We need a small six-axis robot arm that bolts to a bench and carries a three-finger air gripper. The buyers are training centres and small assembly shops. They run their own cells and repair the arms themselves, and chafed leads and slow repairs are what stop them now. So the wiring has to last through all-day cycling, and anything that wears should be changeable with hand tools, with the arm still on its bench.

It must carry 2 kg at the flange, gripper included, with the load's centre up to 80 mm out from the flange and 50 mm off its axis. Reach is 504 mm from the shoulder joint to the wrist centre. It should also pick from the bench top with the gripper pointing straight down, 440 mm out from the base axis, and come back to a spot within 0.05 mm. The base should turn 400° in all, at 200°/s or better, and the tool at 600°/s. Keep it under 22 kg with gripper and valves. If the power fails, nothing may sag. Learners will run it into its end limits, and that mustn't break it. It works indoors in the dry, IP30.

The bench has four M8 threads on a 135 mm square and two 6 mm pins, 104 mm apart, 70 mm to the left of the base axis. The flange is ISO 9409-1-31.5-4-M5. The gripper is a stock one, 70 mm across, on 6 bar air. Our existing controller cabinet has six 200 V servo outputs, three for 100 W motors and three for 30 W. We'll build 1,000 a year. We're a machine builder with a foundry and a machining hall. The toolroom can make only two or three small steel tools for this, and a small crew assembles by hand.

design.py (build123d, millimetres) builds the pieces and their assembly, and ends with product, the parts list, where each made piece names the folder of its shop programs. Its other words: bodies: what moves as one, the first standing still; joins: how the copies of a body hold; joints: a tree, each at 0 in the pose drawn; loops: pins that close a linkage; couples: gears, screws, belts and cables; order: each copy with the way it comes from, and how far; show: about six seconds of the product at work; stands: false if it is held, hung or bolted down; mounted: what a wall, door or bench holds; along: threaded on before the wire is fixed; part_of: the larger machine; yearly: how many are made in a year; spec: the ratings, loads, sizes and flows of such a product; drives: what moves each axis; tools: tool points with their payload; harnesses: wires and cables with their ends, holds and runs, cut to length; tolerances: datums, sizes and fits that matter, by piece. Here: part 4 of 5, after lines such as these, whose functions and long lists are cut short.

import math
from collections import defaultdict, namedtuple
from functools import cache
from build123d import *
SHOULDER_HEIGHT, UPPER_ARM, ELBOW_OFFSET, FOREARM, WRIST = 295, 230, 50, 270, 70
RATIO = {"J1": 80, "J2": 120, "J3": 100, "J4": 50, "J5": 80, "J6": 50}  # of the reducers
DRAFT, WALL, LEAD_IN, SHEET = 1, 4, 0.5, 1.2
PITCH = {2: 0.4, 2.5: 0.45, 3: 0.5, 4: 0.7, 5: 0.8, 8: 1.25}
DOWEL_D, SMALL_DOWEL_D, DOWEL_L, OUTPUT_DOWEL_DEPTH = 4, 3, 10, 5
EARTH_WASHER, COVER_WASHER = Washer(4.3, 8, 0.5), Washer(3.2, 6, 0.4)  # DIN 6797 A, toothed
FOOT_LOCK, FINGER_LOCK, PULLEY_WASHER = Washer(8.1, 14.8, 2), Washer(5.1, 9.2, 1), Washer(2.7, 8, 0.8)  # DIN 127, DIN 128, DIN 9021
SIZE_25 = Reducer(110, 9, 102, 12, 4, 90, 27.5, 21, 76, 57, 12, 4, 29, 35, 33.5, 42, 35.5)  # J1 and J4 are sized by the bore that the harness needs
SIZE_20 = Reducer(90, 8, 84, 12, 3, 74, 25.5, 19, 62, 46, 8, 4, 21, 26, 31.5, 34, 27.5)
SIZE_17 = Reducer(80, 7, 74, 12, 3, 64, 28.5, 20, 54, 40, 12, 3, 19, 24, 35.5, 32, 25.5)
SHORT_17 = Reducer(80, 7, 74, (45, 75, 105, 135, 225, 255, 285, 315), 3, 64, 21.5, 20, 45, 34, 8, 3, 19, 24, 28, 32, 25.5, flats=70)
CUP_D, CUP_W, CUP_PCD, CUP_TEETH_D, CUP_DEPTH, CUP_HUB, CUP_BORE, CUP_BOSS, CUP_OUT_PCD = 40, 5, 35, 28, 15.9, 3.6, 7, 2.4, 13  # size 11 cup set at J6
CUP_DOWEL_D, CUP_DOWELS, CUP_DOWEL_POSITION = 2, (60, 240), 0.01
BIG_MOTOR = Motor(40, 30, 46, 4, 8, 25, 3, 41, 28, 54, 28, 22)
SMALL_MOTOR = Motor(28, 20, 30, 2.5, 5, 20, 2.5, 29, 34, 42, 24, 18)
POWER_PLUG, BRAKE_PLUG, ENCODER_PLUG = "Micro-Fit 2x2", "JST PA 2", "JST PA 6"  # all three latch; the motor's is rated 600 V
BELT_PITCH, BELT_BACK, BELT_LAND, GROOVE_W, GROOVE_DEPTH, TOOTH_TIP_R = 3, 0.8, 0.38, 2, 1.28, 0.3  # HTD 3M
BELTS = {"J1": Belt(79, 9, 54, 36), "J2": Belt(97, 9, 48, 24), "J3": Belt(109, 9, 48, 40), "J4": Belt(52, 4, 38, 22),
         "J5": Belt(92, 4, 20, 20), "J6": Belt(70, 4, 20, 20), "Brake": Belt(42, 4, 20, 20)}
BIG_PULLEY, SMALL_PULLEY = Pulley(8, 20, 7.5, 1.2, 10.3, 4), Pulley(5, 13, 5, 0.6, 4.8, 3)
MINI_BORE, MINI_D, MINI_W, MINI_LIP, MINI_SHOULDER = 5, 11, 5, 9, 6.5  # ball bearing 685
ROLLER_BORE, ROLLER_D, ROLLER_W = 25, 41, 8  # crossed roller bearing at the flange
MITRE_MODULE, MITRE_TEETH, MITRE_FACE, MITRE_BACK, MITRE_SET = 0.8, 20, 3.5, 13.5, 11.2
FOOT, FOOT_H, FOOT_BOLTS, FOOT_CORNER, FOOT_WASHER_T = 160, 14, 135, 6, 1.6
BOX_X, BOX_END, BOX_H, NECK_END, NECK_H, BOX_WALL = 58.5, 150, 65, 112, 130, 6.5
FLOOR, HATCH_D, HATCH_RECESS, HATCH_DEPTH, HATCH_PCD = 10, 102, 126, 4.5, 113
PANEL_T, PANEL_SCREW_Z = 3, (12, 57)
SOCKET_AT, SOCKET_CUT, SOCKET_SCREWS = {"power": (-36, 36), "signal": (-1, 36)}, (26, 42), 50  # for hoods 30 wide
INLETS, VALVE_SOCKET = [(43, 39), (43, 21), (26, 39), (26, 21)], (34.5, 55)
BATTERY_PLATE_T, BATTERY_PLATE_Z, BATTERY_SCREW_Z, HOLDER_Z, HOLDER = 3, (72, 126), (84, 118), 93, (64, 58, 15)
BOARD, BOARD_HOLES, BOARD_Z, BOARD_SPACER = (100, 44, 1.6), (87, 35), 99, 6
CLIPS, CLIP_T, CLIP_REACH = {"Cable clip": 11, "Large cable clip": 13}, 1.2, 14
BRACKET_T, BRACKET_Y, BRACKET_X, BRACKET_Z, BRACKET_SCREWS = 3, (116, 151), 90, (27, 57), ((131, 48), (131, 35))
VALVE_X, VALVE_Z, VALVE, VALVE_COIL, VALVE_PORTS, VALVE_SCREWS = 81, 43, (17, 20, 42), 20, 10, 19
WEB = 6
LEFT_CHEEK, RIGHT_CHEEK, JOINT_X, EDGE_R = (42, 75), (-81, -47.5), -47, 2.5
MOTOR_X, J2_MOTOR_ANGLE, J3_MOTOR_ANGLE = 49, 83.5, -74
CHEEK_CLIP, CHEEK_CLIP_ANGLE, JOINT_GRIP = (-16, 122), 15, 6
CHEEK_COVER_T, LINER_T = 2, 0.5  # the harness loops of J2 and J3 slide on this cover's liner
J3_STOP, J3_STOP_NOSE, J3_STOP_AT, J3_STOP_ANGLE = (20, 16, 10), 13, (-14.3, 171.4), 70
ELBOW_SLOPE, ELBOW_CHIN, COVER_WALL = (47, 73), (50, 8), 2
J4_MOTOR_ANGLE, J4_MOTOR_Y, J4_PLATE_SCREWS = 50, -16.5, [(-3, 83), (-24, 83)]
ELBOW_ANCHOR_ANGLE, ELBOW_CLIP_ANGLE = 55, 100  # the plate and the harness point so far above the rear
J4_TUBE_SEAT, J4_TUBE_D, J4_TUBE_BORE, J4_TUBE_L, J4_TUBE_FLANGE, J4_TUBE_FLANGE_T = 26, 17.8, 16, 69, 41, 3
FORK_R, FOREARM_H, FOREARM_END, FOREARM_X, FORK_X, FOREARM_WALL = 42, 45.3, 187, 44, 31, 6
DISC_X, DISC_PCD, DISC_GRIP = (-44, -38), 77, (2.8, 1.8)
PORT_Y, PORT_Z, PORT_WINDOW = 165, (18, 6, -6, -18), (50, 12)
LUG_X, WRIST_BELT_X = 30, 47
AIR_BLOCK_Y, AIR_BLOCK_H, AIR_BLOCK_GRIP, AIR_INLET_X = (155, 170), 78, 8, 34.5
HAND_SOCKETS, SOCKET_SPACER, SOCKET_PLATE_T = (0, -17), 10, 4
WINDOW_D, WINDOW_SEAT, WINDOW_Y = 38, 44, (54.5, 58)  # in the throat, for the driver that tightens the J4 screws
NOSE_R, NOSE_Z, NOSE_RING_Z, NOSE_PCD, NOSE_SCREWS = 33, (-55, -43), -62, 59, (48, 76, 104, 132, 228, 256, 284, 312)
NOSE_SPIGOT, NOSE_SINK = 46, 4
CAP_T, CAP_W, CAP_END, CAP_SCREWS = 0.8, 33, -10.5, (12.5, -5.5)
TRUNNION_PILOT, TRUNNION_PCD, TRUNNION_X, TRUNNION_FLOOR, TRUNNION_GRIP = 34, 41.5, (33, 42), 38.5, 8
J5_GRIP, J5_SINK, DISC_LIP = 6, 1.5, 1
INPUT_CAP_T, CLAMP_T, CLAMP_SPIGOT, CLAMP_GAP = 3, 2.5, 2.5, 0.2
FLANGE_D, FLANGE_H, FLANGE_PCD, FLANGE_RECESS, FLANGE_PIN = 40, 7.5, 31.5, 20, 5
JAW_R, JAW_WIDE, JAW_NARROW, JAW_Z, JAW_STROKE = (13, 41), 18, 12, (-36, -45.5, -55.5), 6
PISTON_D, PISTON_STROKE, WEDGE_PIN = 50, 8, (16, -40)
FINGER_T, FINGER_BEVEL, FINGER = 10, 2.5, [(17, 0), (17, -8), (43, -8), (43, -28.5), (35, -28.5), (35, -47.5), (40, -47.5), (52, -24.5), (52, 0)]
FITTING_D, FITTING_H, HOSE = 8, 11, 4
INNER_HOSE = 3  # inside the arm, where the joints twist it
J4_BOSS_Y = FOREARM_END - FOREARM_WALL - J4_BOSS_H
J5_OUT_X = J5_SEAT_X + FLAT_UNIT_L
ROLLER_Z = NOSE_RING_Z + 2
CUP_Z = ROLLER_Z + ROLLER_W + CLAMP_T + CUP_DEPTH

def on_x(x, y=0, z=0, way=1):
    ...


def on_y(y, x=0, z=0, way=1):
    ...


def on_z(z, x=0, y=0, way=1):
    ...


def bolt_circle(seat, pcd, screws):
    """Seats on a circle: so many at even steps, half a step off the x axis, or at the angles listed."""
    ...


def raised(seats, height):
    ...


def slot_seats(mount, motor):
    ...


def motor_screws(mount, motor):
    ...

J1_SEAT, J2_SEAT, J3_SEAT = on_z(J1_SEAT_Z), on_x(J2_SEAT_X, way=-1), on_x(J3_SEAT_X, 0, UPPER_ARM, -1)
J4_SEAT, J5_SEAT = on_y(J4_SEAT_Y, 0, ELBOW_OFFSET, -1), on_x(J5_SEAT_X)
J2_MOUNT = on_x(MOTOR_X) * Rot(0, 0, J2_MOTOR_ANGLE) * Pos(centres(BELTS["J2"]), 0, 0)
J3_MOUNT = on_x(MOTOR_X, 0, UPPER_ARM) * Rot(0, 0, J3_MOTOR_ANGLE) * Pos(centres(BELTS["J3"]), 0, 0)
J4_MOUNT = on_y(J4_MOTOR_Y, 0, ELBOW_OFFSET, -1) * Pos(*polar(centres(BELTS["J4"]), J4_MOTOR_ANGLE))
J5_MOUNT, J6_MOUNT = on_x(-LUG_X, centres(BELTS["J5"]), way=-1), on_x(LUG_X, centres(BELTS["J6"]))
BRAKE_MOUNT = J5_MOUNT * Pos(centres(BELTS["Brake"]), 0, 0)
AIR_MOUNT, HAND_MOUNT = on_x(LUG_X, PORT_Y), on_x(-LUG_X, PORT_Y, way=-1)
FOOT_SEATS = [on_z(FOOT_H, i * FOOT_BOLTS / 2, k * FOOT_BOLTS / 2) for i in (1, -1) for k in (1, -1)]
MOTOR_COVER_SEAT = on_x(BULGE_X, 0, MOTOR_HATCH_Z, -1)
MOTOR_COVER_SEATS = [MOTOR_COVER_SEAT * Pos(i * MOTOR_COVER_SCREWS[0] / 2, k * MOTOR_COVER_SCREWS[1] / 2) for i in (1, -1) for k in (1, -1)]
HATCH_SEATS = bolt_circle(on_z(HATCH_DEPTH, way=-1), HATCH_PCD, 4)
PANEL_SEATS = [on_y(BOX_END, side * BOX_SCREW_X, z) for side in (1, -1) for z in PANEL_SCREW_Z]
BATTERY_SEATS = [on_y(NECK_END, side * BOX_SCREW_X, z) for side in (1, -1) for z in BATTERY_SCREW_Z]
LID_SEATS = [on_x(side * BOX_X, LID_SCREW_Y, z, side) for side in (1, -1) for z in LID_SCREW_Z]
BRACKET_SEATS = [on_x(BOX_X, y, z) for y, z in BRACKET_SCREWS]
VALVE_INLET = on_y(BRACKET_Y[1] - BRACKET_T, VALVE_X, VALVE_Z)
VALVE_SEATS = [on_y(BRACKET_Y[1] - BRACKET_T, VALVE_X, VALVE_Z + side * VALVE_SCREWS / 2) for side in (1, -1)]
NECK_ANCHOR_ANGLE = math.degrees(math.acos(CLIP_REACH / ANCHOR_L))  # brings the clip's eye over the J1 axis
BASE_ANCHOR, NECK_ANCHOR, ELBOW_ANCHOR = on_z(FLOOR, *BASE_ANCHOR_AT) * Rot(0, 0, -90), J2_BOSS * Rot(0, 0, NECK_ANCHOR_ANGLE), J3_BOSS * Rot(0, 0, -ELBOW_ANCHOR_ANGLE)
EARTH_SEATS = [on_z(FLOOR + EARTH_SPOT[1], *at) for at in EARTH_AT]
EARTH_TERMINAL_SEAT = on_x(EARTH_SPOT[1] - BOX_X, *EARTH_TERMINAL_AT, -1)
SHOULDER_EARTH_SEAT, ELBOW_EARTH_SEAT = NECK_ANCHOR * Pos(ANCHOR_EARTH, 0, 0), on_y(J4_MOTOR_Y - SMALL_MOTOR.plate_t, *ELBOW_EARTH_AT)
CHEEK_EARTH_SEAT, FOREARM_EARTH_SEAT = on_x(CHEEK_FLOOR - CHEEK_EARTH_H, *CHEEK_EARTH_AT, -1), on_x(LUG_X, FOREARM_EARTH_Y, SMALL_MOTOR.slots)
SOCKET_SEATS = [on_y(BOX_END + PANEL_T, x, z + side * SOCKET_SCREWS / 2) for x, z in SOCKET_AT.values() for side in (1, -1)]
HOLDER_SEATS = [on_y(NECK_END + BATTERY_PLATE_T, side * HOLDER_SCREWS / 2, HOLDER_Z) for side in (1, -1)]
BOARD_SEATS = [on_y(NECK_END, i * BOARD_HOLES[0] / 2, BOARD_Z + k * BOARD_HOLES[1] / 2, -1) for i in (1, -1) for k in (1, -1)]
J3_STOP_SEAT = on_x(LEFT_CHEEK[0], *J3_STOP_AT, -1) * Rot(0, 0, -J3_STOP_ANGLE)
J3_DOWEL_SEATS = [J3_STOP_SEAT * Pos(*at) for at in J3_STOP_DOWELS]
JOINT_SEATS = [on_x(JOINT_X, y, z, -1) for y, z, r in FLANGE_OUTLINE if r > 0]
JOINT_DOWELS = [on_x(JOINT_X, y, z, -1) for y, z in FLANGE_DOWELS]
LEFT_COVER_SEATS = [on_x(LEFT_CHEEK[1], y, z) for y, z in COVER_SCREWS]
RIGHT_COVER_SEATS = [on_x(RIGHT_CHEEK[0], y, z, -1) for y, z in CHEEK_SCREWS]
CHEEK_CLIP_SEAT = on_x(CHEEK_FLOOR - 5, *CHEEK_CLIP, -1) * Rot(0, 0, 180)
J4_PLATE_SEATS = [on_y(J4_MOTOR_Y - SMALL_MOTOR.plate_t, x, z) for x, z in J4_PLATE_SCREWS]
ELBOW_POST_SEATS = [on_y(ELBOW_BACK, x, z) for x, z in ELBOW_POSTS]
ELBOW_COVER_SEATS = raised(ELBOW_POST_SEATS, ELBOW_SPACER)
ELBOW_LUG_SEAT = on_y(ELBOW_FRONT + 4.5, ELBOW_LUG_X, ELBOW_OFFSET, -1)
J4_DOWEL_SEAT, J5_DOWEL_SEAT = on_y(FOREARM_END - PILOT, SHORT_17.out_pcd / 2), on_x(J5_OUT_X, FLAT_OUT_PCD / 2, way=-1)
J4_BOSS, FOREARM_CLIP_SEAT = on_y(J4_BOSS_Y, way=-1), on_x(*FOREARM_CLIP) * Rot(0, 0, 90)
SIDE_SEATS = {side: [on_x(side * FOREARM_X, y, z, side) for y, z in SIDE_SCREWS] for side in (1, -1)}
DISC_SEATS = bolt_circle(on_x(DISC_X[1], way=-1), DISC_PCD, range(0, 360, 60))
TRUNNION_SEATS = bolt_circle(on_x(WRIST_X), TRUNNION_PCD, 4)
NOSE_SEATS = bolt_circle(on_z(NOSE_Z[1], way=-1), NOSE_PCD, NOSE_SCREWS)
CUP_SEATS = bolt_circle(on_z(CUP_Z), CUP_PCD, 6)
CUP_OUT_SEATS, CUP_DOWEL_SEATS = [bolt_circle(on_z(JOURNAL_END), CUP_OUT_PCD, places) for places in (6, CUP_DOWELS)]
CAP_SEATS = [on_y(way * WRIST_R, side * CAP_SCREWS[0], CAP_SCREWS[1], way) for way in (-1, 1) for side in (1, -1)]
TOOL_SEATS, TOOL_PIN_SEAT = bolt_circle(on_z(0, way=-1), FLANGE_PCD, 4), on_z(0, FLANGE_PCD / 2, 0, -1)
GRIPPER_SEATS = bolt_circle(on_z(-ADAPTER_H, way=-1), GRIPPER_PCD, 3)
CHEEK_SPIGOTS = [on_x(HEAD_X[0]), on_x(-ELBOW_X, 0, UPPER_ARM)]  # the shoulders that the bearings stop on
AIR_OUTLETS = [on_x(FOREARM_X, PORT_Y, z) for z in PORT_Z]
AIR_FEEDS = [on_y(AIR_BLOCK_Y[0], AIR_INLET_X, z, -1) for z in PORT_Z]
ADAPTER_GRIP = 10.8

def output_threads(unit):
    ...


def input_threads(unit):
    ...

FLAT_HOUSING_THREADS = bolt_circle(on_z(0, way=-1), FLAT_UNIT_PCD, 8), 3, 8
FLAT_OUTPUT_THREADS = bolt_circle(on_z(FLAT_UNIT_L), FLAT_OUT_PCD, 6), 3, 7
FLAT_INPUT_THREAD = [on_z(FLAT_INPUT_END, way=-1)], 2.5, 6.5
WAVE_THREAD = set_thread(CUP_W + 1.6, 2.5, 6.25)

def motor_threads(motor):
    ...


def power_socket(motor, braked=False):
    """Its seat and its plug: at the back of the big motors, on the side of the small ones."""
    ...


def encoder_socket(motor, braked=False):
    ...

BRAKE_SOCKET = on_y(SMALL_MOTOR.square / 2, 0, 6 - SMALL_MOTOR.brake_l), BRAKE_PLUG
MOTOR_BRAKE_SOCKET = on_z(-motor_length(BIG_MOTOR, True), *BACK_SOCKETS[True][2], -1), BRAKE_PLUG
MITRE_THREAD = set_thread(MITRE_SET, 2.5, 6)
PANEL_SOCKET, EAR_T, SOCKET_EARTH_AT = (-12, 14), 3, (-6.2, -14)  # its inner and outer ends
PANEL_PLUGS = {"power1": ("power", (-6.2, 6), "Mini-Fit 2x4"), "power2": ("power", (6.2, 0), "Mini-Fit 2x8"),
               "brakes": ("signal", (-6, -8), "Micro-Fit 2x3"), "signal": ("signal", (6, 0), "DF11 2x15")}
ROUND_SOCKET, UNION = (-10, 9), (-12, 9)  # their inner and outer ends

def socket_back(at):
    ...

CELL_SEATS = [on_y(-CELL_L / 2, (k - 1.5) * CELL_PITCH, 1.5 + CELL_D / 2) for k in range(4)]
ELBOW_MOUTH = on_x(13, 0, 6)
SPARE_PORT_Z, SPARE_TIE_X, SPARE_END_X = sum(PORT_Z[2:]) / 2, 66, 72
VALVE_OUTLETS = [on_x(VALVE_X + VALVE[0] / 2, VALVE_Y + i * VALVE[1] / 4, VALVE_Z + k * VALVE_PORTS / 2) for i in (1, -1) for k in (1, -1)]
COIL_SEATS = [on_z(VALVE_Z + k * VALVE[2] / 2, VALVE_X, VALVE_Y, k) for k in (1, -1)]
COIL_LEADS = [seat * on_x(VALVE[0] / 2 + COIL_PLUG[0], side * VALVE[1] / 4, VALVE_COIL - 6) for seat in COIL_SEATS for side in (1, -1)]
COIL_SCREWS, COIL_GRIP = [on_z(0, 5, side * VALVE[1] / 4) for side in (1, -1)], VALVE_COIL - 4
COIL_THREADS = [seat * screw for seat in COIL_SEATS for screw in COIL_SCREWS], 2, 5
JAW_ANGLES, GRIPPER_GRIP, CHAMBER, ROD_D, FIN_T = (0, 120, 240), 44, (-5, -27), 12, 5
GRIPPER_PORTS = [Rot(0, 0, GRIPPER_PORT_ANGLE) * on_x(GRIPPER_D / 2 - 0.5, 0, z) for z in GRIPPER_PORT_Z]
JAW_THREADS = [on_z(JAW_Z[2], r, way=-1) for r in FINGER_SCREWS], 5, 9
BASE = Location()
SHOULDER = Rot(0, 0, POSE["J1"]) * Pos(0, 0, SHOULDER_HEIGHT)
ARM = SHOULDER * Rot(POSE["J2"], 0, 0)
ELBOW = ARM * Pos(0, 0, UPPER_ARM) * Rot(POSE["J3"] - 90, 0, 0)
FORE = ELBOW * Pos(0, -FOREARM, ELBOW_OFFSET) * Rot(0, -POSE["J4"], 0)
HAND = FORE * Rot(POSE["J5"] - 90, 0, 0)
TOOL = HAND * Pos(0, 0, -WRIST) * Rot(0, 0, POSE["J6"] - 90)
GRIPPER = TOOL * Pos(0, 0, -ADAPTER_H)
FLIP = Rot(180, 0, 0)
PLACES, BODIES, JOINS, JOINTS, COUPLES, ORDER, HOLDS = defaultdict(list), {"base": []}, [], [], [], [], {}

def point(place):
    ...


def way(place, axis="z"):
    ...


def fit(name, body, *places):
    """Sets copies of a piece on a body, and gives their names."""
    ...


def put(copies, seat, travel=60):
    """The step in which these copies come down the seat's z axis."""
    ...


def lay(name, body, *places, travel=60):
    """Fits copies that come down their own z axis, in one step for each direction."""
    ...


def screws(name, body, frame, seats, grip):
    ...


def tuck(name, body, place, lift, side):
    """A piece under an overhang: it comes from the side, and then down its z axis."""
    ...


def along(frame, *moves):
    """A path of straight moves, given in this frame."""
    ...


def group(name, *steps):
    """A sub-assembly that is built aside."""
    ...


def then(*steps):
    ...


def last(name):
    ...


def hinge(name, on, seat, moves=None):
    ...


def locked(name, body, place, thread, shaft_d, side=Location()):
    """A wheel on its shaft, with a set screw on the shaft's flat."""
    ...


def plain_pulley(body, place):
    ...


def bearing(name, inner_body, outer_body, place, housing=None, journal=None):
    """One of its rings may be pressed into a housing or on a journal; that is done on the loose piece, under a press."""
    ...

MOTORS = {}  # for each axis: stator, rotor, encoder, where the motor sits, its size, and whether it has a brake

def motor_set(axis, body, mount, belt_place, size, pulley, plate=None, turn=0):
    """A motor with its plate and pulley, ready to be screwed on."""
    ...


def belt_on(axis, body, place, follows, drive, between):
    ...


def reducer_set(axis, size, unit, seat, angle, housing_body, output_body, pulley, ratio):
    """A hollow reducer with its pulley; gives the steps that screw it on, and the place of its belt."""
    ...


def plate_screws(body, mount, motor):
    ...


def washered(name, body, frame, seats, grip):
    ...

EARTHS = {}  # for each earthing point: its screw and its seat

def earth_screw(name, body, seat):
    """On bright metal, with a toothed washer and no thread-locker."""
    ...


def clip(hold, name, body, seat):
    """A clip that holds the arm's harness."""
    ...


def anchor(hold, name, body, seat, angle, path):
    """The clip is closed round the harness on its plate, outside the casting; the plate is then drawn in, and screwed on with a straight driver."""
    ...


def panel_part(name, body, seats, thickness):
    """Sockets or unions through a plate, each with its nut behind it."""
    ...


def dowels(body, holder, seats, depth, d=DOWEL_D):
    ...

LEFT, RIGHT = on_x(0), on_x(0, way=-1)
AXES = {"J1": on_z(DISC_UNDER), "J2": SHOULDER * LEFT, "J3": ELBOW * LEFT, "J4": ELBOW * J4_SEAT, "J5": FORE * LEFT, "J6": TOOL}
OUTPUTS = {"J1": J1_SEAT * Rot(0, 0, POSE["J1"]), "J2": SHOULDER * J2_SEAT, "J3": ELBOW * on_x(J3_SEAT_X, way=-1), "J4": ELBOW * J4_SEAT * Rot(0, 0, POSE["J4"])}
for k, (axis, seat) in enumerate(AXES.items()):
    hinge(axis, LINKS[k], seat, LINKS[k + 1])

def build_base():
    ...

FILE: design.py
def build_upper_arm():
    body, steps = "upper arm", []
    for axis, unit, seat, angle, mount, wheel, pulley, sense in (
            ("J2", SIZE_20, J2_SEAT, J2_MOTOR_ANGLE, J2_MOUNT, "Large reducer pulley", "Pulley 24 teeth", 1),
            ("J3", SIZE_17, J3_SEAT, J3_MOTOR_ANGLE, J3_MOUNT, "J3 reducer pulley", "Pulley 40 teeth", -1)):
        reducer, belt = reducer_set(axis, axis, unit, ARM * seat, -angle, body, "shoulder" if axis == "J2" else "elbow", wheel, sense * RATIO[axis])
        steps += [reducer, put(motor_set(axis, body, ARM * mount, belt, "100 W braked", pulley), ARM * LEFT, 140), plate_screws(body, ARM * mount, BIG_MOTOR),
                  belt_on(axis, body, belt, axis + " rotor", axis + " input", [last(pulley), last(wheel)])]
    arm = group("upper arm", lay("Upper arm", body, ARM), dowels(body, "Upper arm-1", [ARM * seat for seat in JOINT_DOWELS + J3_DOWEL_SEATS], DOWEL_L / 2 + 0.5),
                *steps, lay("J3 stop block", body, ARM * J3_STOP_SEAT, travel=20), screws("Cap screw M4x16", body, ARM, [J3_STOP_SEAT], J3_STOP[2]))
    then(put(arm, ARM * LEFT, 110), screws("Cap screw M4x16", "shoulder", OUTPUTS["J2"], output_threads(SIZE_20)[0], WEB))


def build_elbow():
    body, rear = "elbow", ELBOW * on_y(0)
    reducer, belt = reducer_set("J4", "J4", SHORT_17, ELBOW * J4_SEAT, J4_MOTOR_ANGLE, body, "forearm", "J4 reducer pulley", -RATIO["J4"])
    motor = motor_set("J4", body, ELBOW * J4_MOUNT, belt, "30 W", "Pulley 22 teeth", "J4 motor plate", 90)
    elbow = group("elbow", lay("Elbow", body, ELBOW), reducer, put(motor, rear), screws("Cap screw M4x10", body, ELBOW, J4_PLATE_SEATS, SMALL_MOTOR.plate_t),
                  belt_on("J4", body, belt, "J4 rotor", "J4 input", [last("Pulley 22 teeth"), last("J4 reducer pulley")]),
                  screws("Cover spacer", body, ELBOW, ELBOW_POST_SEATS, 0), screws("Cap screw M4x8", body, ELBOW, [ELBOW_LUG_SEAT], 0))
    then(put(elbow, ARM * RIGHT, 100), screws("Cap screw M3x14", body, OUTPUTS["J3"], output_threads(SIZE_17)[0], WEB))


def close_upper_arm():
    """The harness comes up through J1 and is fixed while the shoulder is open; its free end is threaded through the loose cheek."""
    then(anchor("neck", "Large cable clip", "shoulder", SHOULDER * NECK_ANCHOR, -NECK_ANCHOR_ANGLE, along(SHOULDER, (-2, 0, 0), (0, -4, 14), (-90, 0, 0))),
         anchor("floor", "Large cable clip", "base", BASE_ANCHOR, 90, along(BASE, (0, 0, 6), (0, 90, 0))),
         earth_screw("floor", "base", EARTH_SEATS[0]), earth_screw("outside", "base", EARTH_TERMINAL_SEAT), earth_screw("neck", "shoulder", SHOULDER * SHOULDER_EARTH_SEAT))
    rings = [bearing("Support bearing", "upper arm", outer, ARM * seat, journal="Right cheek-1") for outer, seat in zip(("shoulder", "elbow"), CHEEK_SPIGOTS)]
    cheek = group("right cheek", lay("Right cheek", "upper arm", ARM), *[put(pair, ARM * LEFT) for pair in rings])
    then(put(cheek, ARM * RIGHT), screws("Cap screw M5x12", "upper arm", ARM, JOINT_SEATS, JOINT_GRIP))


def join_forearm():
    body, front = "forearm", FORE * on_y(0, way=-1)
    forearm = group("forearm", lay("Forearm", body, FORE), dowels(body, "Forearm-1", [FORE * J4_DOWEL_SEAT], DOWEL_L / 2 + 0.3, SMALL_DOWEL_D),
                    tuck("J4 cable tube", body, FORE * J4_BOSS, J4_TUBE_L + 3, FORE * LEFT))
    then(put(forearm, front, 90), screws("Cap screw M3x14", body, FORE, bolt_circle(J4_BOSS, SHORT_17.out_pcd, SHORT_17.out_screws), J4_TUBE_FLANGE_T),
         lay("Blind grommet", body, FORE * on_y(WINDOW_Y[0], way=-1), travel=110),
         [{"put": fit("Bell mouth", body, FORE * on_y(J4_BOSS_Y + J4_TUBE_L)), "path": along(ELBOW, (0, 7, 0), (-12, 0, 6), (0, 80, 0))}])
    JOINS.extend([["Bell mouth-1", "J4 cable tube-1", "press"], ["Blind grommet-1", "Forearm-1", "snap"]])


def hold_harness():
    """Its free end has been pushed through the J4 tube, and every cover is still off."""
    then(anchor("elbow", "Cable clip", "elbow", ELBOW * ELBOW_ANCHOR, 90 - ELBOW_CLIP_ANGLE + ELBOW_ANCHOR_ANGLE, along(ELBOW, (-1, 0, 0), (0, 0, 25), (0, 90, 0))))
    for hold, name, body, seat in (("cheek", "Large cable clip", "upper arm", ARM * CHEEK_CLIP_SEAT * Rot(0, 0, CHEEK_CLIP_ANGLE)),
                                   ("forearm", "Cable clip", "forearm", FORE * FOREARM_CLIP_SEAT)):
        then(clip(hold, name, body, seat), screws("Cap screw M4x8", body, BASE, [seat], 2 * CLIP_T))
    then(earth_screw("cheek", "upper arm", ARM * CHEEK_EARTH_SEAT), earth_screw("elbow", "elbow", ELBOW * ELBOW_EARTH_SEAT),
         earth_screw("forearm", "forearm", FORE * FOREARM_EARTH_SEAT))

def build_wrist():
    body, seat = "forearm", FORE * J5_SEAT
    wrist = group("wrist", lay("Wrist", "wrist", HAND), put(bearing("Shaft bearing", "J5 input", "wrist", HAND * on_x(J5_OUT_X), "Wrist-1"), HAND * RIGHT),
                  dowels("wrist", "Wrist-1", [HAND * J5_DOWEL_SEAT], DOWEL_L / 2 + 0.3, SMALL_DOWEL_D),
                  lay("Wrist cap", "wrist", HAND), screws("Cover screw", "wrist", HAND, CAP_SEATS, CAP_T))
    parts = fit("J5 reducer housing", body, seat) + fit("J5 reducer output", "wrist", HAND * J5_SEAT) + fit("J5 wave generator", "J5 input", seat)
    hinge("J5 input", body, AXES["J5"])
    COUPLES.append({"follows": "J5 input", "drive": "J5", "ratio": -RATIO["J5"], "between": [parts[2], parts[1]], "unit": True})
    disc = group("J5 disc", lay("J5 disc", body, FORE), put(bearing("Shaft bearing", "J5 input", body, FORE * on_x(DISC_X[0] + DISC_LIP), "J5 disc-1"), FORE * LEFT))
    wheel = FORE * on_x(-WRIST_BELT_X, way=-1)
    unit = group("J5 reducer", put(parts, seat), put(disc, FORE * RIGHT), screws("Cap screw M3x8", body, seat, FLAT_HOUSING_THREADS[0], DISC_GRIP[1]),
                 lay("J5 input pulley", "J5 input", wheel), lay("Pulley washer", "J5 input", wheel), screws("Cap screw M2.5x6", "J5 input", BASE, [wheel], PULLEY_WASHER.t))
    WRIST_PULLEYS["J5"] = last("J5 input pulley")
    then(put(wrist, FORE * on_y(0, way=-1), 100), put(unit, FORE * RIGHT), screws("Cap screw M3x8", body, FORE, DISC_SEATS, DISC_GRIP[0]),
         screws("Cap screw M3x12", "wrist", HAND * J5_SEAT, FLAT_OUTPUT_THREADS[0], J5_GRIP))

    cross, spins = HAND * Rot(0, 90, 0), "J6 cross shaft"
    hinge(spins, "wrist", AXES["J5"])
    inner, outer = [bearing("Shaft bearing", spins, "wrist", cross * Pos(0, 0, x), "Trunnion-1") for x in (MITRE_BACK, TRUNNION_FLOOR - MINI_W)]
    support = bearing("Support bearing", "wrist", body, FORE * on_x(TRUNNION_X[0]), journal="Trunnion-1")
    shaft = group("cross shaft", lay("Cross shaft", spins, cross), plain_pulley(spins, cross * Pos(0, 0, WRIST_BELT_X)))
    trunnion = group("trunnion", lay("Trunnion", "wrist", HAND), put(support, cross * FLIP), put(inner, cross * FLIP), put(outer, cross), put(shaft, cross),
                     locked("Mitre gear", spins, cross, MITRE_THREAD, MINI_BORE, FLIP))
    WRIST_PULLEYS["J6"] = last("Plain pulley")
    then(put(trunnion, cross), screws("Cap screw M3x14", "wrist", HAND, TRUNNION_SEATS, TRUNNION_GRIP))

    pinion, spins, top = HAND * FLIP * Rot(0, 0, 180 / MITRE_TEETH), "J6 input", TOOL * on_z(WRIST + ROLLER_Z + ROLLER_W)
    hinge(spins, "wrist", AXES["J6"])
    flanges = [pinion * on_z(MITRE_BACK), pinion * on_z(MITRE_BACK + 2 * MINI_W, way=-1)]
    pair = [put(bearing("Pinion bearing", spins, "wrist", place, "Input cap-1"), place * FLIP) for place in flanges]
    shaft = group("pinion shaft", lay("Pinion shaft", spins, pinion),
                  locked("J6 wave generator", spins, pinion * FLIP * Pos(0, 0, CUP_Z), WAVE_THREAD, MINI_BORE, FLIP))
    drive = group("J6 input", lay("Input cap", "wrist", HAND), *pair, put(shaft, pinion),
                  locked("Mitre gear", spins, pinion, MITRE_THREAD, MINI_BORE, FLIP))
    COUPLES.extend([{"follows": spins, "drive": "J6", "ratio": -RATIO["J6"], "between": ["J6 wave generator-1", "J6 flexspline-1"], "unit": True},
                    {"follows": "J6 cross shaft", "drive": spins, "ratio": 1, "between": ["Mitre gear-1", "Mitre gear-2"]}])
    flange = group("tool flange", lay("Tool flange", "hand", TOOL), dowels("hand", "Tool flange-1", [TOOL * seat for seat in CUP_DOWEL_SEATS], 1.5 * CUP_DOWEL_D, CUP_DOWEL_D),
                   dowels("hand", "Tool flange-1", [TOOL * TOOL_PIN_SEAT], DOWEL_L / 2, FLANGE_PIN))
    cartridge = group("J6 cartridge", lay("Bearing ring", "wrist", HAND), put(bearing("Flange bearing", "hand", "wrist", HAND * on_z(ROLLER_Z)), HAND),
                      put(flange, TOOL * FLIP), lay("Clamp washer", "hand", top), lay("J6 flexspline", "hand", top * Pos(0, 0, CLAMP_T)),
                      screws("Cap screw M2.5x12", "hand", TOOL, CUP_OUT_SEATS, CLAMP_GAP + CLAMP_SPIGOT + CLAMP_T + CUP_BOSS), lay("Nose", "wrist", HAND),
                      lay("J6 circular spline", "wrist", HAND * on_z(CUP_Z)), put(drive, HAND),
                      screws("Cap screw M2.5x12", "wrist", HAND, CUP_SEATS, CUP_W + INPUT_CAP_T))
    then(put(cartridge, HAND * FLIP), screws("Cap screw M3x20", "wrist", HAND, NOSE_SEATS, NOSE_Z[1] - NOSE_RING_Z - NOSE_SINK))


WRIST_PULLEYS = {}
SOCKET_PLATE = FORE * HAND_MOUNT * Pos(0, 0, SOCKET_SPACER)
HAND_SOCKET_SEATS = [SOCKET_PLATE * on_z(SOCKET_PLATE_T, 0, y) for y in HAND_SOCKETS]


def build_forearm():
    body, brake, air = "forearm", FORE * BRAKE_MOUNT, FORE * AIR_MOUNT
    inner_row = WRIST_BELT_X - LUG_X - SMALL_PULLEY.face - SMALL_PULLEY.flange_t
    hinge("J5 brake", body, brake)
    unit = group("J5 brake", put(fit("J5 brake", body, brake * Rot(0, 0, 180)) + fit("J5 brake rotor", "J5 brake", brake), brake), lay("Small motor plate", body, brake),
                 screws("Cap screw M2.5x6", body, BASE, motor_screws(brake, SMALL_MOTOR), SMALL_MOTOR.plate_t), plain_pulley("J5 brake", brake * Pos(0, 0, inner_row)))
    brake_pulley = last("Plain pulley")
    then(put(unit, brake), plate_screws(body, brake, SMALL_MOTOR))
    belts = []
    for axis, mount, side, pulley, driven in (("J5", FORE * J5_MOUNT, -1, "Double pulley", "J5 input"), ("J6", FORE * J6_MOUNT, 1, "Small pulley", "J6 cross shaft")):
        belt = FORE * on_x(side * WRIST_BELT_X, way=side)
        then(put(motor_set(axis, body, mount, belt, "30 W", pulley), mount, 90), plate_screws(body, mount, SMALL_MOTOR))
        belts.append(belt_on(axis, body, belt, axis + " rotor", driven, [last(pulley), WRIST_PULLEYS[axis]]))
    then(belt_on("Brake", body, FORE * J5_MOUNT * Pos(0, 0, inner_row), "J5 brake", "J5 rotor", [brake_pulley, "Double pulley-1"]), *belts)
    plate = group("hand sockets", lay("Socket plate", body, SOCKET_PLATE), panel_part("Round socket", body, HAND_SOCKET_SEATS, SOCKET_PLATE_T))
    manifold = group("air block", lay("Air block", body, FORE), lay("Push-in fitting", body, *[FORE * seat for seat in AIR_OUTLETS]),
                     lay("Small push-in fitting", body, *[FORE * seat for seat in AIR_FEEDS]))
    then(lay("Socket spacer", body, *slot_seats(FORE * HAND_MOUNT, SMALL_MOTOR)), put(plate, FORE * RIGHT),
         screws("Cap screw M4x8", body, BASE, slot_seats(SOCKET_PLATE, SMALL_MOTOR), SOCKET_PLATE_T),
         put(manifold, air), screws("Cap screw M4x16", body, BASE, slot_seats(air, SMALL_MOTOR), AIR_BLOCK_GRIP))


PANEL_Y = BOX_END + PANEL_T
INLET_SEATS = [on_y(PANEL_Y, x, z) * Rot(0, 0, 90) for x, z in INLETS]
VALVE_SOCKET_SEAT, HOLDER_SEAT = on_y(PANEL_Y, *VALVE_SOCKET), on_y(NECK_END + BATTERY_PLATE_T, 0, HOLDER_Z)
BOARD_SEAT = on_y(NECK_END - BOARD_SPACER, 0, BOARD_Z, -1)


def build_electrics():
    body, rear = "base", on_y(0)
    battery = group("battery plate", lay("Battery plate", body, BASE), lay("Battery holder", body, HOLDER_SEAT), screws("Cover screw", body, BASE, HOLDER_SEATS, EAR_T),
                    lay("Short spacer", body, *BOARD_SEATS), lay("Encoder board", body, BOARD_SEAT),
                    screws("Cover screw", body, BASE, BOARD_SEATS, BOARD_SPACER + BOARD[2]))
    panel = group("connector panel", lay("Connector panel", body, BASE), *[lay(f"{name.title()} socket", body, on_y(PANEL_Y, *at)) for name, at in SOCKET_AT.items()],
                  screws("Jack post", body, BASE, SOCKET_SEATS, EAR_T), panel_part("Bulkhead union", body, INLET_SEATS, PANEL_T),
                  panel_part("Round socket", body, [VALVE_SOCKET_SEAT], PANEL_T))
    cells = fit("Cell", body, *[HOLDER_SEAT * seat for seat in CELL_SEATS])
    JOINS.extend([cell, "Battery holder-1", "snap"] for cell in cells)
    then(earth_screw("socket", body, EARTH_SEATS[1]), put(battery, rear), screws("Cap screw M3x8", body, BASE, BATTERY_SEATS, BATTERY_PLATE_T), put(cells, rear),
         put(panel, rear), screws("Cap screw M3x8", body, BASE, PANEL_SEATS, PANEL_T))


def fit_covers():
    """Toothed washers on bright spots bond the cheek's cover, behind which the harness moves."""
    inside = ARM * on_x(RIGHT_CHEEK[0])
    lined = group("cheek cover", lay("Cheek cover", "upper arm", inside * Pos(0, 0, -CHEEK_COVER_T)), lay("Cheek liner", "upper arm", inside))
    JOINS.append(["Cheek liner-1", "Cheek cover-1", "glue"])
    then(lay("Bottom cover", "base", on_z(HATCH_DEPTH, way=-1)), screws("Cover screw", "base", BASE, HATCH_SEATS, SHEET),
         lay("Motor cover", "base", MOTOR_COVER_SEAT), screws("Cover screw", "base", BASE, MOTOR_COVER_SEATS, SHEET),
         put(fit("Battery cover", "base", BASE), on_y(0)), screws("Cover screw", "base", BASE, LID_SEATS, SHEET),
         lay("Arm cover", "upper arm", ARM * on_x(LEFT_CHEEK[1])), screws("Cover screw", "upper arm", ARM, LEFT_COVER_SEATS, SHEET),
         put(lined, ARM * RIGHT), screws("Cover washer", "upper arm", ARM, RIGHT_COVER_SEATS, CHEEK_COVER_T),
         screws("Long cover screw", "upper arm", ARM, RIGHT_COVER_SEATS, CHEEK_COVER_T + COVER_WASHER.t),
         put(fit("Elbow cover", "elbow", ELBOW), ELBOW * on_y(0)), screws("Cover screw", "elbow", ELBOW, ELBOW_COVER_SEATS, COVER_WALL),
         lay("Forearm cover", "forearm", *[FORE * on_x(side * FOREARM_X, way=side) for side in (1, -1)]),
         screws("Cover screw", "forearm", FORE, SIDE_SEATS[1] + SIDE_SEATS[-1], COVER_WALL))
    for seat in FOOT_SEATS:
        side = on_y(0, way=seat.position.Y)
        bolt = [fit(name, "base", seat * Pos(0, 0, z))[0] for name, z in (("Foot washer", 0), ("Spring washer", FOOT_WASHER_T), ("Foot bolt", FOOT_WASHER_T + FOOT_LOCK.t))]
        then([{"put": bolt, "path": [[0, 0, 33], [60 * v for v in way(side)]]}])


JAWS = [GRIPPER * Rot(0, 0, angle) for angle in JAW_ANGLES]
GRIPPER_ELBOWS = [GRIPPER * seat for seat in GRIPPER_PORTS]


def build_gripper():
    below = TOOL * FLIP
    unit = fit("Gripper body", "hand", GRIPPER) + fit("Gripper piston", "piston", GRIPPER)
    JOINTS.append({"name": "grip", "type": "slide", "on": "hand", "moves": "piston", "at": point(GRIPPER), "axis": way(GRIPPER), "range": [0, PISTON_STROKE]})
    fingers = []
    for k, jaw in enumerate(JAWS, 1):
        unit += fit("Gripper jaw", f"jaw {k}", jaw)
        JOINTS.append({"name": f"jaw {k}", "type": "slide", "on": "hand", "moves": f"jaw {k}", "at": point(jaw * Pos(0, 0, WEDGE_PIN[1])), "axis": way(jaw, "x"),
                       "range": [-JAW_STROKE, 0]})
        fingers += [put(fit("Finger", f"jaw {k}", jaw * Pos(0, 0, JAW_Z[2])), below)]
        fingers += [tuck(name, f"jaw {k}", jaw * seat, lift, jaw * on_y(0, way=-1))
                    for name, above, lift in (("Finger washer", 0, 2), ("Cap screw M5x14", FINGER_LOCK.t, 14.2)) for seat in raised(JAW_THREADS[0], above - FINGER[1][1])]
    then(put(fit("Adapter", "hand", TOOL), below),
         screws("Cap screw M5x16", "hand", TOOL, TOOL_SEATS, ADAPTER_GRIP), put(unit, below), screws("Cap screw M4x50", "hand", TOOL, GRIPPER_SEATS, GRIPPER_GRIP),
         *fingers, lay("Push-in elbow", "hand", *GRIPPER_ELBOWS))
    valves = group("valves", lay("Valve block", "base", BASE), lay("Valve coils", "base", *COIL_SEATS), screws("Cap screw M2x20", "base", BASE, COIL_THREADS[0], COIL_GRIP))
    spare = FORE * on_y(PORT_Y, 0, SPARE_PORT_Z, -1)
    then(put(fit("Valve bracket", "base", BASE), LEFT), washered("Cap screw M4x12", "base", BASE, BRACKET_SEATS, BRACKET_T),
         put(valves, LEFT), screws("Cover screw", "base", BASE, VALVE_SEATS, BRACKET_T), lay("Push-in fitting", "base", *VALVE_OUTLETS, VALVE_INLET),
         put(fit("Spare hose", "forearm", spare), FORE * LEFT),
         [{"put": fit("Cable tie", "forearm", spare * on_x(SPARE_TIE_X)), "in_place": "tied"}])
    JOINS.extend(["Spare hose-1", f"Push-in fitting-{k}", "press"] for k in (3, 4))  # the fittings' collets bite into the hose
    JOINS.append(["Cable tie-1", "Spare hose-1", "tie"])


for stage in (build_base, build_upper_arm, build_elbow, close_upper_arm, join_forearm, hold_harness, build_wrist, build_forearm, build_electrics, fit_covers, build_gripper):
    stage()


# ======== Wiring but for the outer hoses and the valves' leads
# Rails, all but the encoder back-up from the controller, whose stop circuit cuts the amplifiers and the brakes' 24 V:
#   motors J1 to J3   their amplifiers, 200 V, 0.8 A (2.5 A peak)   power socket, which carries no low voltage; arm harness, AWG24
#   motors J4 to J6   their amplifiers, 200 V, 0.4 A (1.2 A peak)   power socket, arm harness, AWG26
#   brakes J2, J3, J5   brake outputs, 24 V, 0.25 A each            signal socket, arm harness, AWG26
#   six encoders   5 V, 0.5 A in all, fused on the board            signal socket, screened pairs, board, a screened cable each
#   encoder back-up   3.6 V, 0.1 mA; a diode for each cell, 100 ohm  battery lead, board, the same cables
#   four hand inputs   24 V, 0.1 A, fused on the board              signal socket, board, arm harness, hand lead, AWG28
#   four valve outputs   24 V, 0.1 A                                signal socket, valve socket, AWG26
#   earth   the power socket's earth contact to the base, AWG16; on to shoulder, right cheek, elbow and forearm, AWG18, 0.04 ohm in all;
#           a core to each motor; a terminal outside the base
#   screens (FG)   drain wires to the board, which joins them to the base and to the machine cable's screen
POWER_PLUGS, BRAKED = {"power1": (1, 2), "power2": (3, 4, 5, 6)}, (2, 3, 5)
SIGNAL_PINS = ["SD1+", "SD1-", "+5V_IN", "GND", "GND", "FG", "+24V", "0V", "IN3", "IN4", "IN1", "IN2"] + [f"SD{k}{pole}" for k in (6, 5, 4, 3, 2) for pole in "+-"]
ARM_PINS = [net for k in range(2, 7) for net in (f"SD{k}+", f"SD{k}-", "+5V", "GND", "BAT", "FG")]
HAND_PINS = {"IN1": "black", "IN2": "white", "IN3": "grey", "IN4": "violet", "+24V_HAND": "brown", "0V": "blue"}
VALVE_PINS, CELL_PINS = ["+24V", "OUT1", "OUT2", "OUT3", "OUT4"], ["CELL1", "CELL2", "CELL3", "CELL4", "GND"]


def encoder_pins(k):
    return ["BAT", "+5V", "GND", "FG", f"SD{k}-", f"SD{k}+"]


PHASES = {"U": "red", "V": "white", "W": "black", "PE": "green-yellow"}
ENCODER_COLOURS = ("orange", "red", "black", "grey", "blue", "white")  # the screen's drain wire has a grey sleeve
AIR_HOSE, ARM_HOSE = {"kind": "PU hose 4x2.5 blue", "d": HOSE}, {"kind": "PU hose 3x2.1 blue", "d": INNER_HOSE}
FLEX = "PTFE flex 600 V"


def end(on, seat, by, **more):
    return {"on": on, "by": by, "at": point(seat), "out": way(seat), "row": way(seat, "x"), **more}


def on_board(ref, **more):
    return {"board": "Encoder board-1", "ref": ref, **more}


def past(frame, *points):
    return [point(frame * Pos(*at)) for at in points]


def fitting(number, seat, name="Push-in fitting"):
    return end(f"{name}-{number}", seat * Pos(0, 0, FITTING_H), "fitting")


def panel_end(owner, at, by):
    return end(f"{owner.title()} socket-1", on_y(PANEL_Y, *SOCKET_AT[owner]) * socket_back(at), by)


def earth_ring(name, angle, **more):
    screw, seat = EARTHS[name]
    return {"on": screw, "by": "ring M4", "at": point(seat), "out": way(seat * Rot(0, 0, angle), "x"), "row": way(seat), "after": screw, **more}


def solder_cups(number, seat):
    return end(f"Round socket-{number}", seat * on_z(ROUND_SOCKET[0], way=-1), "solder", pitch=1.3)


def motor_plugs(k):
    """In the forearm, the housings go on after the crimped contacts have passed the J4 tube."""
    stator_copy, _, encoder_copy, place, motor, braked = MOTORS[f"J{k}"]
    (power, power_by), (signal, signal_by) = power_socket(motor, braked), encoder_socket(motor, braked)
    more = {"keyed": f"by its length and the label J{k}", "fitted_in_place": k > 4}
    plugs = {f"m{k}": end(encoder_copy if motor is BIG_MOTOR else stator_copy, place * power, power_by, **more), f"e{k}": end(encoder_copy, place * signal, signal_by, **more)}
    if braked:
        plugs[f"b{k}"] = end(encoder_copy, place * MOTOR_BRAKE_SOCKET[0], BRAKE_PLUG, **more)
    return plugs


def encoder_cable(k, pins, first=0):
    """SD+ and SD- are its twisted pair; pins are the nets of the board's plug, and this cable's begin after the first so many."""
    cores = [[net, str(pins.index(net, first) + 1), str(pin), colour, 0.08 if net in ("+5V", "GND") else 0.01]
             for pin, (net, colour) in enumerate(zip(encoder_pins(k), ENCODER_COLOURS), 1)]
    return {"kind": "6x0.08 screened twisted-pair robot cable 600 V", "d": 3, "from": "board", "to": f"e{k}", "cores": cores}


def braided(*via):
    """Across a joint the wires, cables and hoses lie side by side, untied and greased, in a loose braid; so each twists by itself."""
    return {"via": list(via), "cover": "grey braid"}


HAND_PLUG = FORE * on_y(132, -7, -38, -1)  # where the hand sockets' lead parts from the arm's harness


def arm_harness():
    """The protective wire is chained from link to link; where it goes on, both its ends are crimped in one ring of twice the size."""
    ends = {name: panel_end(*PANEL_PLUGS[name]) for name in (*POWER_PLUGS, "brakes")}
    ends.update({name: plug for k in range(1, 7) for name, plug in motor_plugs(k).items() if name != "e1"})
    ends.update(board=on_board("J2"), inputs=on_board("J5"), pe1=earth_ring("floor", -40), pe2=earth_ring("neck", 200, mm2=2.5), pe3=earth_ring("cheek", -92, mm2=2.5),
                pe4=earth_ring("elbow", 80, mm2=2.5), pe5=earth_ring("forearm", 190),
                b5=end("J5 brake-1", FORE * BRAKE_MOUNT * Rot(0, 0, 180) * BRAKE_SOCKET[0], BRAKE_PLUG, fitted_in_place=True),
                hand=end("Forearm-1", HAND_PLUG, "JST SM 6", mates="Hand lead.plug", fitted_in_place=True))
    wires = [["PE", f"pe{k}.1", f"pe{k + 1}.1", f"AWG18 {FLEX} green-yellow"] for k in range(1, 5)]
    for plug, motors in POWER_PLUGS.items():
        for row, k in enumerate(motors):
            size, amps = ("AWG24", 0.8) if k <= 3 else ("AWG26", 0.4)
            wires += [[core if core == "PE" else f"{core}{k}", f"{plug}.{4 * row + pin}", f"m{k}.{pin}", f"{size} {FLEX} {colour}"] + ([] if core == "PE" else [amps])
                      for pin, (core, colour) in enumerate(PHASES.items(), 1)]
    for row, k in enumerate(BRAKED):
        wires += [[f"BK{k}{pole}", f"brakes.{2 * row + pin}", f"b{k}.{pin}", f"AWG26 {FLEX} yellow", 0.25] for pin, pole in enumerate("+-", 1)]
    wires += [[net, f"inputs.{pin}", f"hand.{pin}", f"AWG28 {FLEX} {colour}", 0.1] for pin, (net, colour) in enumerate(HAND_PINS.items(), 1)]
    cables = [encoder_cable(k, ARM_PINS, ARM_PINS.index(f"SD{k}+")) for k in range(2, 7)]
    runs = [["power1", 120, [-36, 108, 50], [-12, 104, 40], "floor"], ["power2", 120, [-28, 106, 34], [-8, 108, 28], "floor"], ["brakes", 105, [-6, 116, 40], "floor"],
            ["pe1", 44, "floor"], ["board", 135, [12, 70, 85], [12, 80, 58], [12, 108, 44], "floor"], ["inputs", 125, [30, 78, 80], [24, 100, 48], "floor"],
            ["floor", 135, [-6, 48, 18], [-18, 6, 10], [-32, -8, 8], "m1"],
            braided("floor", 468, [18, 58, 23], [46, 34, 27], [59, 0, 31], [46, -36, 35], [15, -56, 39], [-14, -45, 43], [-15, -18, 52], [-6, -2, 75], [0, 0, 100], [0, 0, 200], "neck"),
            ["neck", 110, *past(SHOULDER, (-9, -18, -4), (-8, -28, 22), (-4, -18, 36)), "pe2"],
            braided("neck", 200, *past(SHOULDER, (-14, 0, -8), (-36, -6, 4)), *past(ARM, (-58, -22, 14), (-62, -28, 50), (-64, -14, 94)), "cheek"),
            ["cheek", 90, *past(ARM, (-72, 4, 140), (-76, 16, 134), (-76, 14, 108)), "m2"], ["cheek", 95, *past(ARM, (-72, 4, 140), (-76, 14, 134), (-74, 6, 112)), "b2"],
            ["cheek", 150, *past(ARM, (-75, 4, 150), (-77, 30, 146), (-76, 36, 100)), "e2"],
            ["cheek", 90, *past(ARM, (-68, 2, 146), (-73, 20, 150), (-76, 24, 138)), "m3"], ["cheek", 105, *past(ARM, (-68, 2, 146), (-71, 24, 152), (-73, 36, 140)), "b3"],
            ["cheek", 84, *past(ARM, (-68, 0, 150), (-70, 8, 166), (-77, 20, 158)), "e3"],
            ["cheek", 120, *past(ARM, (-62, 4, 148), (-62, 30, 158), (-62, 54, 144)), "pe3"],
            braided("cheek", 175, *past(ARM, (-64, 2, 165), (-62, 4, 204), (-50, 5, 224)), *past(ELBOW, (-30, 6, -6), (-17, 7, 4)), "elbow"),
            ["elbow", 70, *past(ELBOW, (-20, 4, 50), (-18, 14, 70)), "m4"], ["elbow", 80, *past(ELBOW, (-20, 6, 48), (-18, 26, 68)), "e4"],
            ["elbow", 45, *past(ELBOW, (-20, -8, 40)), "pe4"],
            braided("elbow", 355, *past(ELBOW, (-20, -2, 48), (-27, 2, 72), (-27, 24, 84), (-20, 45, 74), (-10, 49, 52), (-3, 38, 36), (-1, 16, 42), (0, -20, 50), (0, -96, 51)),
                    *past(FORE, (4, 150, 7), (8, 128, 20)), "forearm"),
            ["forearm", 95, *past(FORE, (2, 92, 24), (-14, 104, 26), (-18, 130, 32)), "b5"],
            ["forearm", 100, *past(FORE, (4, 91.5, 12), (4, 91.5, -16), (5, 98, -32)), "m5"], ["forearm", 130, *past(FORE, (-7, 91.5, 16), (-14, 91.5, -14), (-8, 95, -34), (8, 103, -37)), "e5"],
            ["forearm", 55, *past(FORE, (4, 88, 32)), "m6"], ["forearm", 70, *past(FORE, (4, 88, 28), (-10, 80, 35)), "e6"],
            ["forearm", 70, *past(FORE, (14, 92, 26), (28, 100, 30)), "pe5"],
            ["forearm", 94, *past(FORE, (-1, 91.5, 14), (-3, 91.5, -16), (-5, 105, -31)), "hand"]]
    for k, (inlet, feed, length) in enumerate(zip(INLET_SEATS, AIR_FEEDS, (86, 86, 88, 97)), 1):
        ends[f"in{k}"] = end(f"Bulkhead union-{k}", inlet * on_z(UNION[0], way=-1), "fitting")
        ends[f"air{k}"] = fitting(k, FORE * feed, "Small push-in fitting")
        runs += [[f"in{k}", 125, [inlet.position.X + 2, 112, inlet.position.Z + 24], "floor"],
                 ["forearm", length, *past(FORE, (12, 93, 24), (24, 89, 23), (37, 100, 16), (38, 122, feed.position.Z + 2 * k)), f"air{k}"]]
        cables.append({**ARM_HOSE, "from": f"in{k}", "to": f"air{k}"})
    return {"name": "Arm", "after": "@elbow", "ends": ends, "holds": HOLDS, "runs": runs, "wires": wires, "cables": cables}


def hand_lead():
    """It is soldered to the two sockets on the bench."""
    ends, wires = {"plug": end("Forearm-1", HAND_PLUG * FLIP, "JST SM 6", mates="Arm.hand")}, []
    for k, seat in enumerate(HAND_SOCKET_SEATS, 1):
        ends[f"hand{k}"] = solder_cups(k, seat)
        wires += [[net, f"hand1.{pin}" if k > 1 and "V" in net else f"plug.{list(HAND_PINS).index(net) + 1}", f"hand{k}.{pin}", f"AWG28 {FLEX} {HAND_PINS[net]}", 0.1]
                  for pin, net in enumerate(("+24V_HAND", f"IN{2 * k}", "0V", f"IN{2 * k - 1}"), 1)]
    holds = {"fork": {"at": point(FORE * Pos(-18, 162, -12)), "along": way(FORE)}}
    runs = [["plug", 40, "fork"], ["fork", 26, *past(FORE, (-22, 164, -2)), "hand1"], ["fork", 42, *past(FORE, (-20, 164, 12)), "hand2"]]
    return {"name": "Hand lead", "after": "@hand sockets", "ends": ends, "holds": holds, "runs": runs, "wires": wires}

def base_harnesses():
    """The six encoders' data reach the board as twisted pairs under one screen, whose drain is FG."""
    screened = {net: {"+": "white", "-": "blue"}.get(net[-1], "grey") for net in SIGNAL_PINS if net.startswith(("SD", "FG"))}
    cores = [[net, str(pin), str(pin), screened[net], 0.01] for pin, net in enumerate(SIGNAL_PINS, 1) if net in screened]
    signal = {"name": "Signal lead", "after": "@connector panel",
              "ends": {"signal": panel_end(*PANEL_PLUGS["signal"]), "board": on_board("J1"), "valves": solder_cups(3, VALVE_SOCKET_SEAT)},
              "runs": [{"via": ["signal", 165, [4, 104, 37], [0, 68, 40], [-9, 50, 63], [-18, 68, 87], "board"], "cover": "sleeve"},
                       ["signal", 70, [6, 120, 52], [24, 124, 57], "valves"]],
              "cables": [{"kind": "12x0.08 screened twisted-pair cable", "d": 5.3, "from": "signal", "to": "board", "cores": cores}],
              "wires": [[net, f"signal.{pin}", f"board.{pin}", "AWG26 " + {"+5V_IN": "red", "GND": "black"}.get(net, "grey"), 0.5 if net in ("+5V_IN", "GND") else 0.05]
                        for pin, net in enumerate(SIGNAL_PINS, 1) if net not in screened]
              + [[net, f"signal.{len(SIGNAL_PINS) + pin}", f"valves.{pin}", "AWG26 violet", 0.05] for pin, net in enumerate(VALVE_PINS, 1)]}
    earth = {"name": "Earth lead", "after": EARTHS["socket"][0], "ends": {"socket": panel_end("power", SOCKET_EARTH_AT, "lead"), "base": earth_ring("socket", -90)},
             "runs": [["socket", 120, [-44, 108, 50], [-44, 84, 34], [-43, 94, 15], "base"]], "wires": [["PE", "socket.1", "base.1", f"AWG16 {FLEX} green-yellow"]]}
    encoder_lead = {"name": "J1 encoder lead", "after": "@connector panel", "ends": {"board": on_board("J3"), "e1": motor_plugs(1)["e1"]},
                    "holds": {"wall": {"by": "tape", "on": "Base-1", "at": [-48, 66, 62], "along": [0, -0.3, -1]}},
                    "runs": [["board", 51, [-44, 76, 86], "wall", 115, [-42, 46, 28], [-37, 20, 9], [-38, 2, 8], "e1"]], "cables": [encoder_cable(1, encoder_pins(1))]}
    battery = {"name": "Battery lead", "after": "@battery plate",
               "ends": {"cells": end("Battery holder-1", on_z(HOLDER_Z - HOLDER[1] / 2, 26, NECK_END + 7, -1), "lead"), "board": on_board("J4")},
               "runs": [["cells", 70, [30, 106, 56], [39, 90, 72], "board"]],
               "wires": [[net, f"cells.{pin}", f"board.{pin}", "AWG26 " + ("black" if net == "GND" else "red"), 0.01] for pin, net in enumerate(CELL_PINS, 1)]}
    return [signal, earth, encoder_lead, battery]


def hose(name, start, finish, length, *points):
    return {"name": name, "ends": {"a": start, "b": finish}, "runs": [["a", length, *points, "b"]], "cables": [{**AIR_HOSE, "from": "a", "to": "b"}]}


GRIPPER_HOSES = [  # free length, and the way over the forearm and round the gripper
    (660, [72, 12, 600], [60, 8, 631], [30, -4, 651], [0, -30, 661], [-35, -56, 651], [-62, -72, 610], [-60, -90, 550], [-25, -108, 522], [20, -122, 519], [42, -150, 512],
     [42, -174, 483], [30, -192, 462], [6, -218, 445], [-30, -218, 443], [-58, -188, 450], [-58, -145, 468]),
    (750, [78, 22, 586], [75, 42, 610], [50, 59, 625], [15, 60, 628], [-30, 55, 622], [-65, 10, 595], [-66, -50, 550], [-30, -100, 515], [20, -114, 511], [48, -145, 503],
     [48, -174, 472], [24, -202, 452], [8, -219, 438], [-25, -222, 437], [-55, -190, 456], [-56, -145, 482])]


def outer_harnesses():
    hoses = [hose(f"Gripper hose {k}", fitting(k, FORE * outlet), end(f"Push-in elbow-{3 - k}", port * ELBOW_MOUTH, "fitting"), *run)
             for k, (outlet, port, run) in enumerate(zip(AIR_OUTLETS, GRIPPER_ELBOWS[::-1], GRIPPER_HOSES), 1)]
    first = len(PORT_Z)
    for k, (outlet, inlet) in enumerate(zip(VALVE_OUTLETS, INLET_SEATS), 1):
        (_, y, z), wider = outlet.position, 10 * (k > 2)
        hoses.append(hose(f"Valve hose {k}", fitting(first + k, outlet), end(f"Bulkhead union-{k}", inlet * Pos(0, 0, UNION[1]), "fitting"), 225 + 4 * wider,
                          [135 + wider / 2, y + 14, z - 2], [140 + wider / 2, 195, z], [100, 225, z + 2], [inlet.position.X + 12, 205, inlet.position.Z + 4]))
    hoses.append(hose("Supply hose", fitting(first + 5, VALVE_INLET), {"by": "open", "at": [146, 205, 3], "out": [0, 0, 1]}, 105, [92, 185, 36], [125, 200, 27]))
    ends = {"plug": end("Round socket-3", VALVE_SOCKET_SEAT * Pos(0, 0, ROUND_SOCKET[1]), "M8 5")}
    runs, wires = [{"via": ["plug", 130, [45, 212, 62], [85, 200, 68], [112, 170, 68], "knot"], "cover": "sleeve"}], []
    for k, lead in enumerate(COIL_LEADS, 1):  # the red leads are spliced in the sleeve, and are listed from pin to pin
        _, y, z = lead.position
        ends[f"coil{k}"] = end(f"Valve coils-{(k + 1) // 2}", lead, "lead")
        runs.append(["knot", 80, *([[118, y, 72], [112, y, 86], [102, y, 82]] if z > VALVE_Z else [[108, 149, 56], [104, 151, 30], [100, y + 4, 10]]), f"coil{k}"])
        wires += [["+24V", "plug.1" if k % 2 else f"coil{k - 1}.1", f"coil{k}.1", "AWG26 red", 0.05], [f"OUT{k}", f"plug.{k + 1}", f"coil{k}.2", "AWG26 black", 0.03]]
    return hoses + [{"name": "Valve leads", "ends": ends, "holds": {"knot": {"at": [113, 156, 66], "along": [0, 1, 0]}}, "runs": runs, "wires": wires}]


HARNESSES = [arm_harness(), hand_lead()] + base_harnesses() + outer_harnesses()


# ======== Pieces
PAINT, BRIGHT, ZINC = "#c9c9c4 paint", "nickel", "zinc steel"
CAST, BAR, STEEL, SHEET_STEEL = "aluminium A356", "aluminium 6061-T6", "steel C45", "steel DC01"
MADE = [
    (CAST, PAINT, ["Base", "Top ring", "Waist disc", "Shoulder", "Upper arm", "Right cheek", "Elbow", "Forearm", "Wrist"]),
    (BAR, PAINT, ["Nose"]),
    (BAR, "aluminium", ["J1 reducer pulley", "Large reducer pulley", "J3 reducer pulley", "J4 reducer pulley", "J1 cable tube", "J4 cable tube", "Air block",
                        "Trunnion", "Input cap", "Adapter", "Finger"]),
    (STEEL, BRIGHT, ["Stop block", "J3 stop block", "J5 disc", "Bearing ring", "Tool flange"]),
    (STEEL, "blackened steel", ["Cross shaft", "Pinion shaft", "Clamp washer"]),
    (SHEET_STEEL, PAINT, ["Arm cover", "Motor cover", "Wrist cap"]),
    ("aluminium 5052-H32", PAINT, ["Cheek cover"]),
    (SHEET_STEEL, "#3a3c40 paint", ["Battery cover", "Connector panel"]),
    (SHEET_STEEL, ZINC, ["Bottom cover", "Battery plate", "Valve bracket", "Large motor plate", "Small motor plate", "J4 motor plate", "Socket plate", "Harness anchor"]),
    ("acetal (POM)", "white plastic", ["Bell mouth"]),
    ("ABS", "#c9c9c4 plastic", ["Forearm cover", "Elbow cover"]),
    ("FR4", "green plastic", ["Encoder board"]),
    ("PET", "white plastic", ["Cheek liner"]),
]
PIECES = {name: {"folder": name.lower().replace(" ", "_"), "material": material, "finish": finish} for material, finish, names in MADE for name in names}


def thread(seats, m, depth, male=False, pitch=None):
    return [{"male": male, "d": m, "pitch": pitch or PITCH[m], "from": point(seat), "to": point(seat * Pos(0, 0, -depth))} for seat in seats]


def buy(unit, *parts):
    """One bought unit; each part is its name, material, finish, grams and threads."""
    for name, material, finish, grams, *threads in parts:
        PIECES[name] = {"bought": unit, "material": material, "finish": finish, "grams": grams, **({"threads": sum(threads, [])} if threads else {})}


for axis, kind, unit, grams in (("J1", "hollow unit 25, greased for life, low-friction seals", SIZE_25, (1428, 420, 200)),
                                ("J2", "high-torque hollow unit 20, rated 52 N m, sealed, with a grease way", SIZE_20, (940, 275, 120)),
                                ("J3", "hollow unit 17, greased for life, sealed", SIZE_17, (700, 205, 95)),
                                ("J4", "short hollow unit 17 with a flatted flange, greased for life, shielded", SHORT_17, (560, 170, 80))):
    buy(f"strain wave reducer, {kind}, with crossed roller bearing, {RATIO[axis]} to 1",
        (f"{axis} reducer housing", "steel", "steel", grams[0]),
        (f"{axis} reducer output", "steel", "steel", grams[1], thread(*output_threads(unit))),
        (f"{axis} reducer input", "steel", "blackened steel", grams[2], thread(*input_threads(unit))))
buy(f"strain wave reducer, open flat unit 14 with crossed roller bearing, {RATIO['J5']} to 1",
    ("J5 reducer housing", "steel", "steel", 245, thread(*FLAT_HOUSING_THREADS)), ("J5 reducer output", "steel", "steel", 65, thread(*FLAT_OUTPUT_THREADS)),
    ("J5 wave generator", "steel", "blackened steel", 25, thread(*FLAT_INPUT_THREAD)))
buy(f"strain wave reducer, short cup set 11 with 5 mm hub, {RATIO['J6']} to 1", ("J6 circular spline", "steel", "steel", 23), ("J6 flexspline", "steel", "steel", 10),
    ("J6 wave generator", "steel", "blackened steel", 20, thread(*WAVE_THREAD)))
for size, motor, rating, grams in (("100 W", BIG_MOTOR, "100 W 0.32 N m", (280, 85, 45)), ("100 W braked", BIG_MOTOR, "100 W 0.32 N m, brake 24 V 6 W", (280, 85, 45)),
                                   ("30 W", SMALL_MOTOR, "30 W 0.095 N m", (115, 30, 20))):
    buy(f"AC servo motor 200 V {rating}, flange {motor.square}, with absolute encoder", (f"{size} stator", "steel", "black paint", grams[0], thread(*motor_threads(motor))),
        (f"{size} rotor", "steel", "steel", grams[1]), (f"{size} encoder", "PBT-GF30", "dark grey plastic", grams[2]))
buy(PIECES["100 W braked stator"]["bought"], ("Motor brake", "steel", "blackened steel", 200))
buy("spring-applied brake 24 V 4 W 0.1 N m, with shaft, flange 28", ("J5 brake", "steel", "blackened steel", 85, thread(*motor_threads(SMALL_MOTOR))), ("J5 brake rotor", "steel", "steel", 18))
for axis, belt in BELTS.items():
    buy(f"timing belt round-tooth 3 mm, {belt.width} wide, endless, {belt.teeth * BELT_PITCH} long, {belt.teeth} teeth",
        (f"{axis} belt", "rubber", "black rubber", round(belt.teeth * belt.width / 150, 1)))
    PIECES[f"{axis} belt"]["flexible"] = True
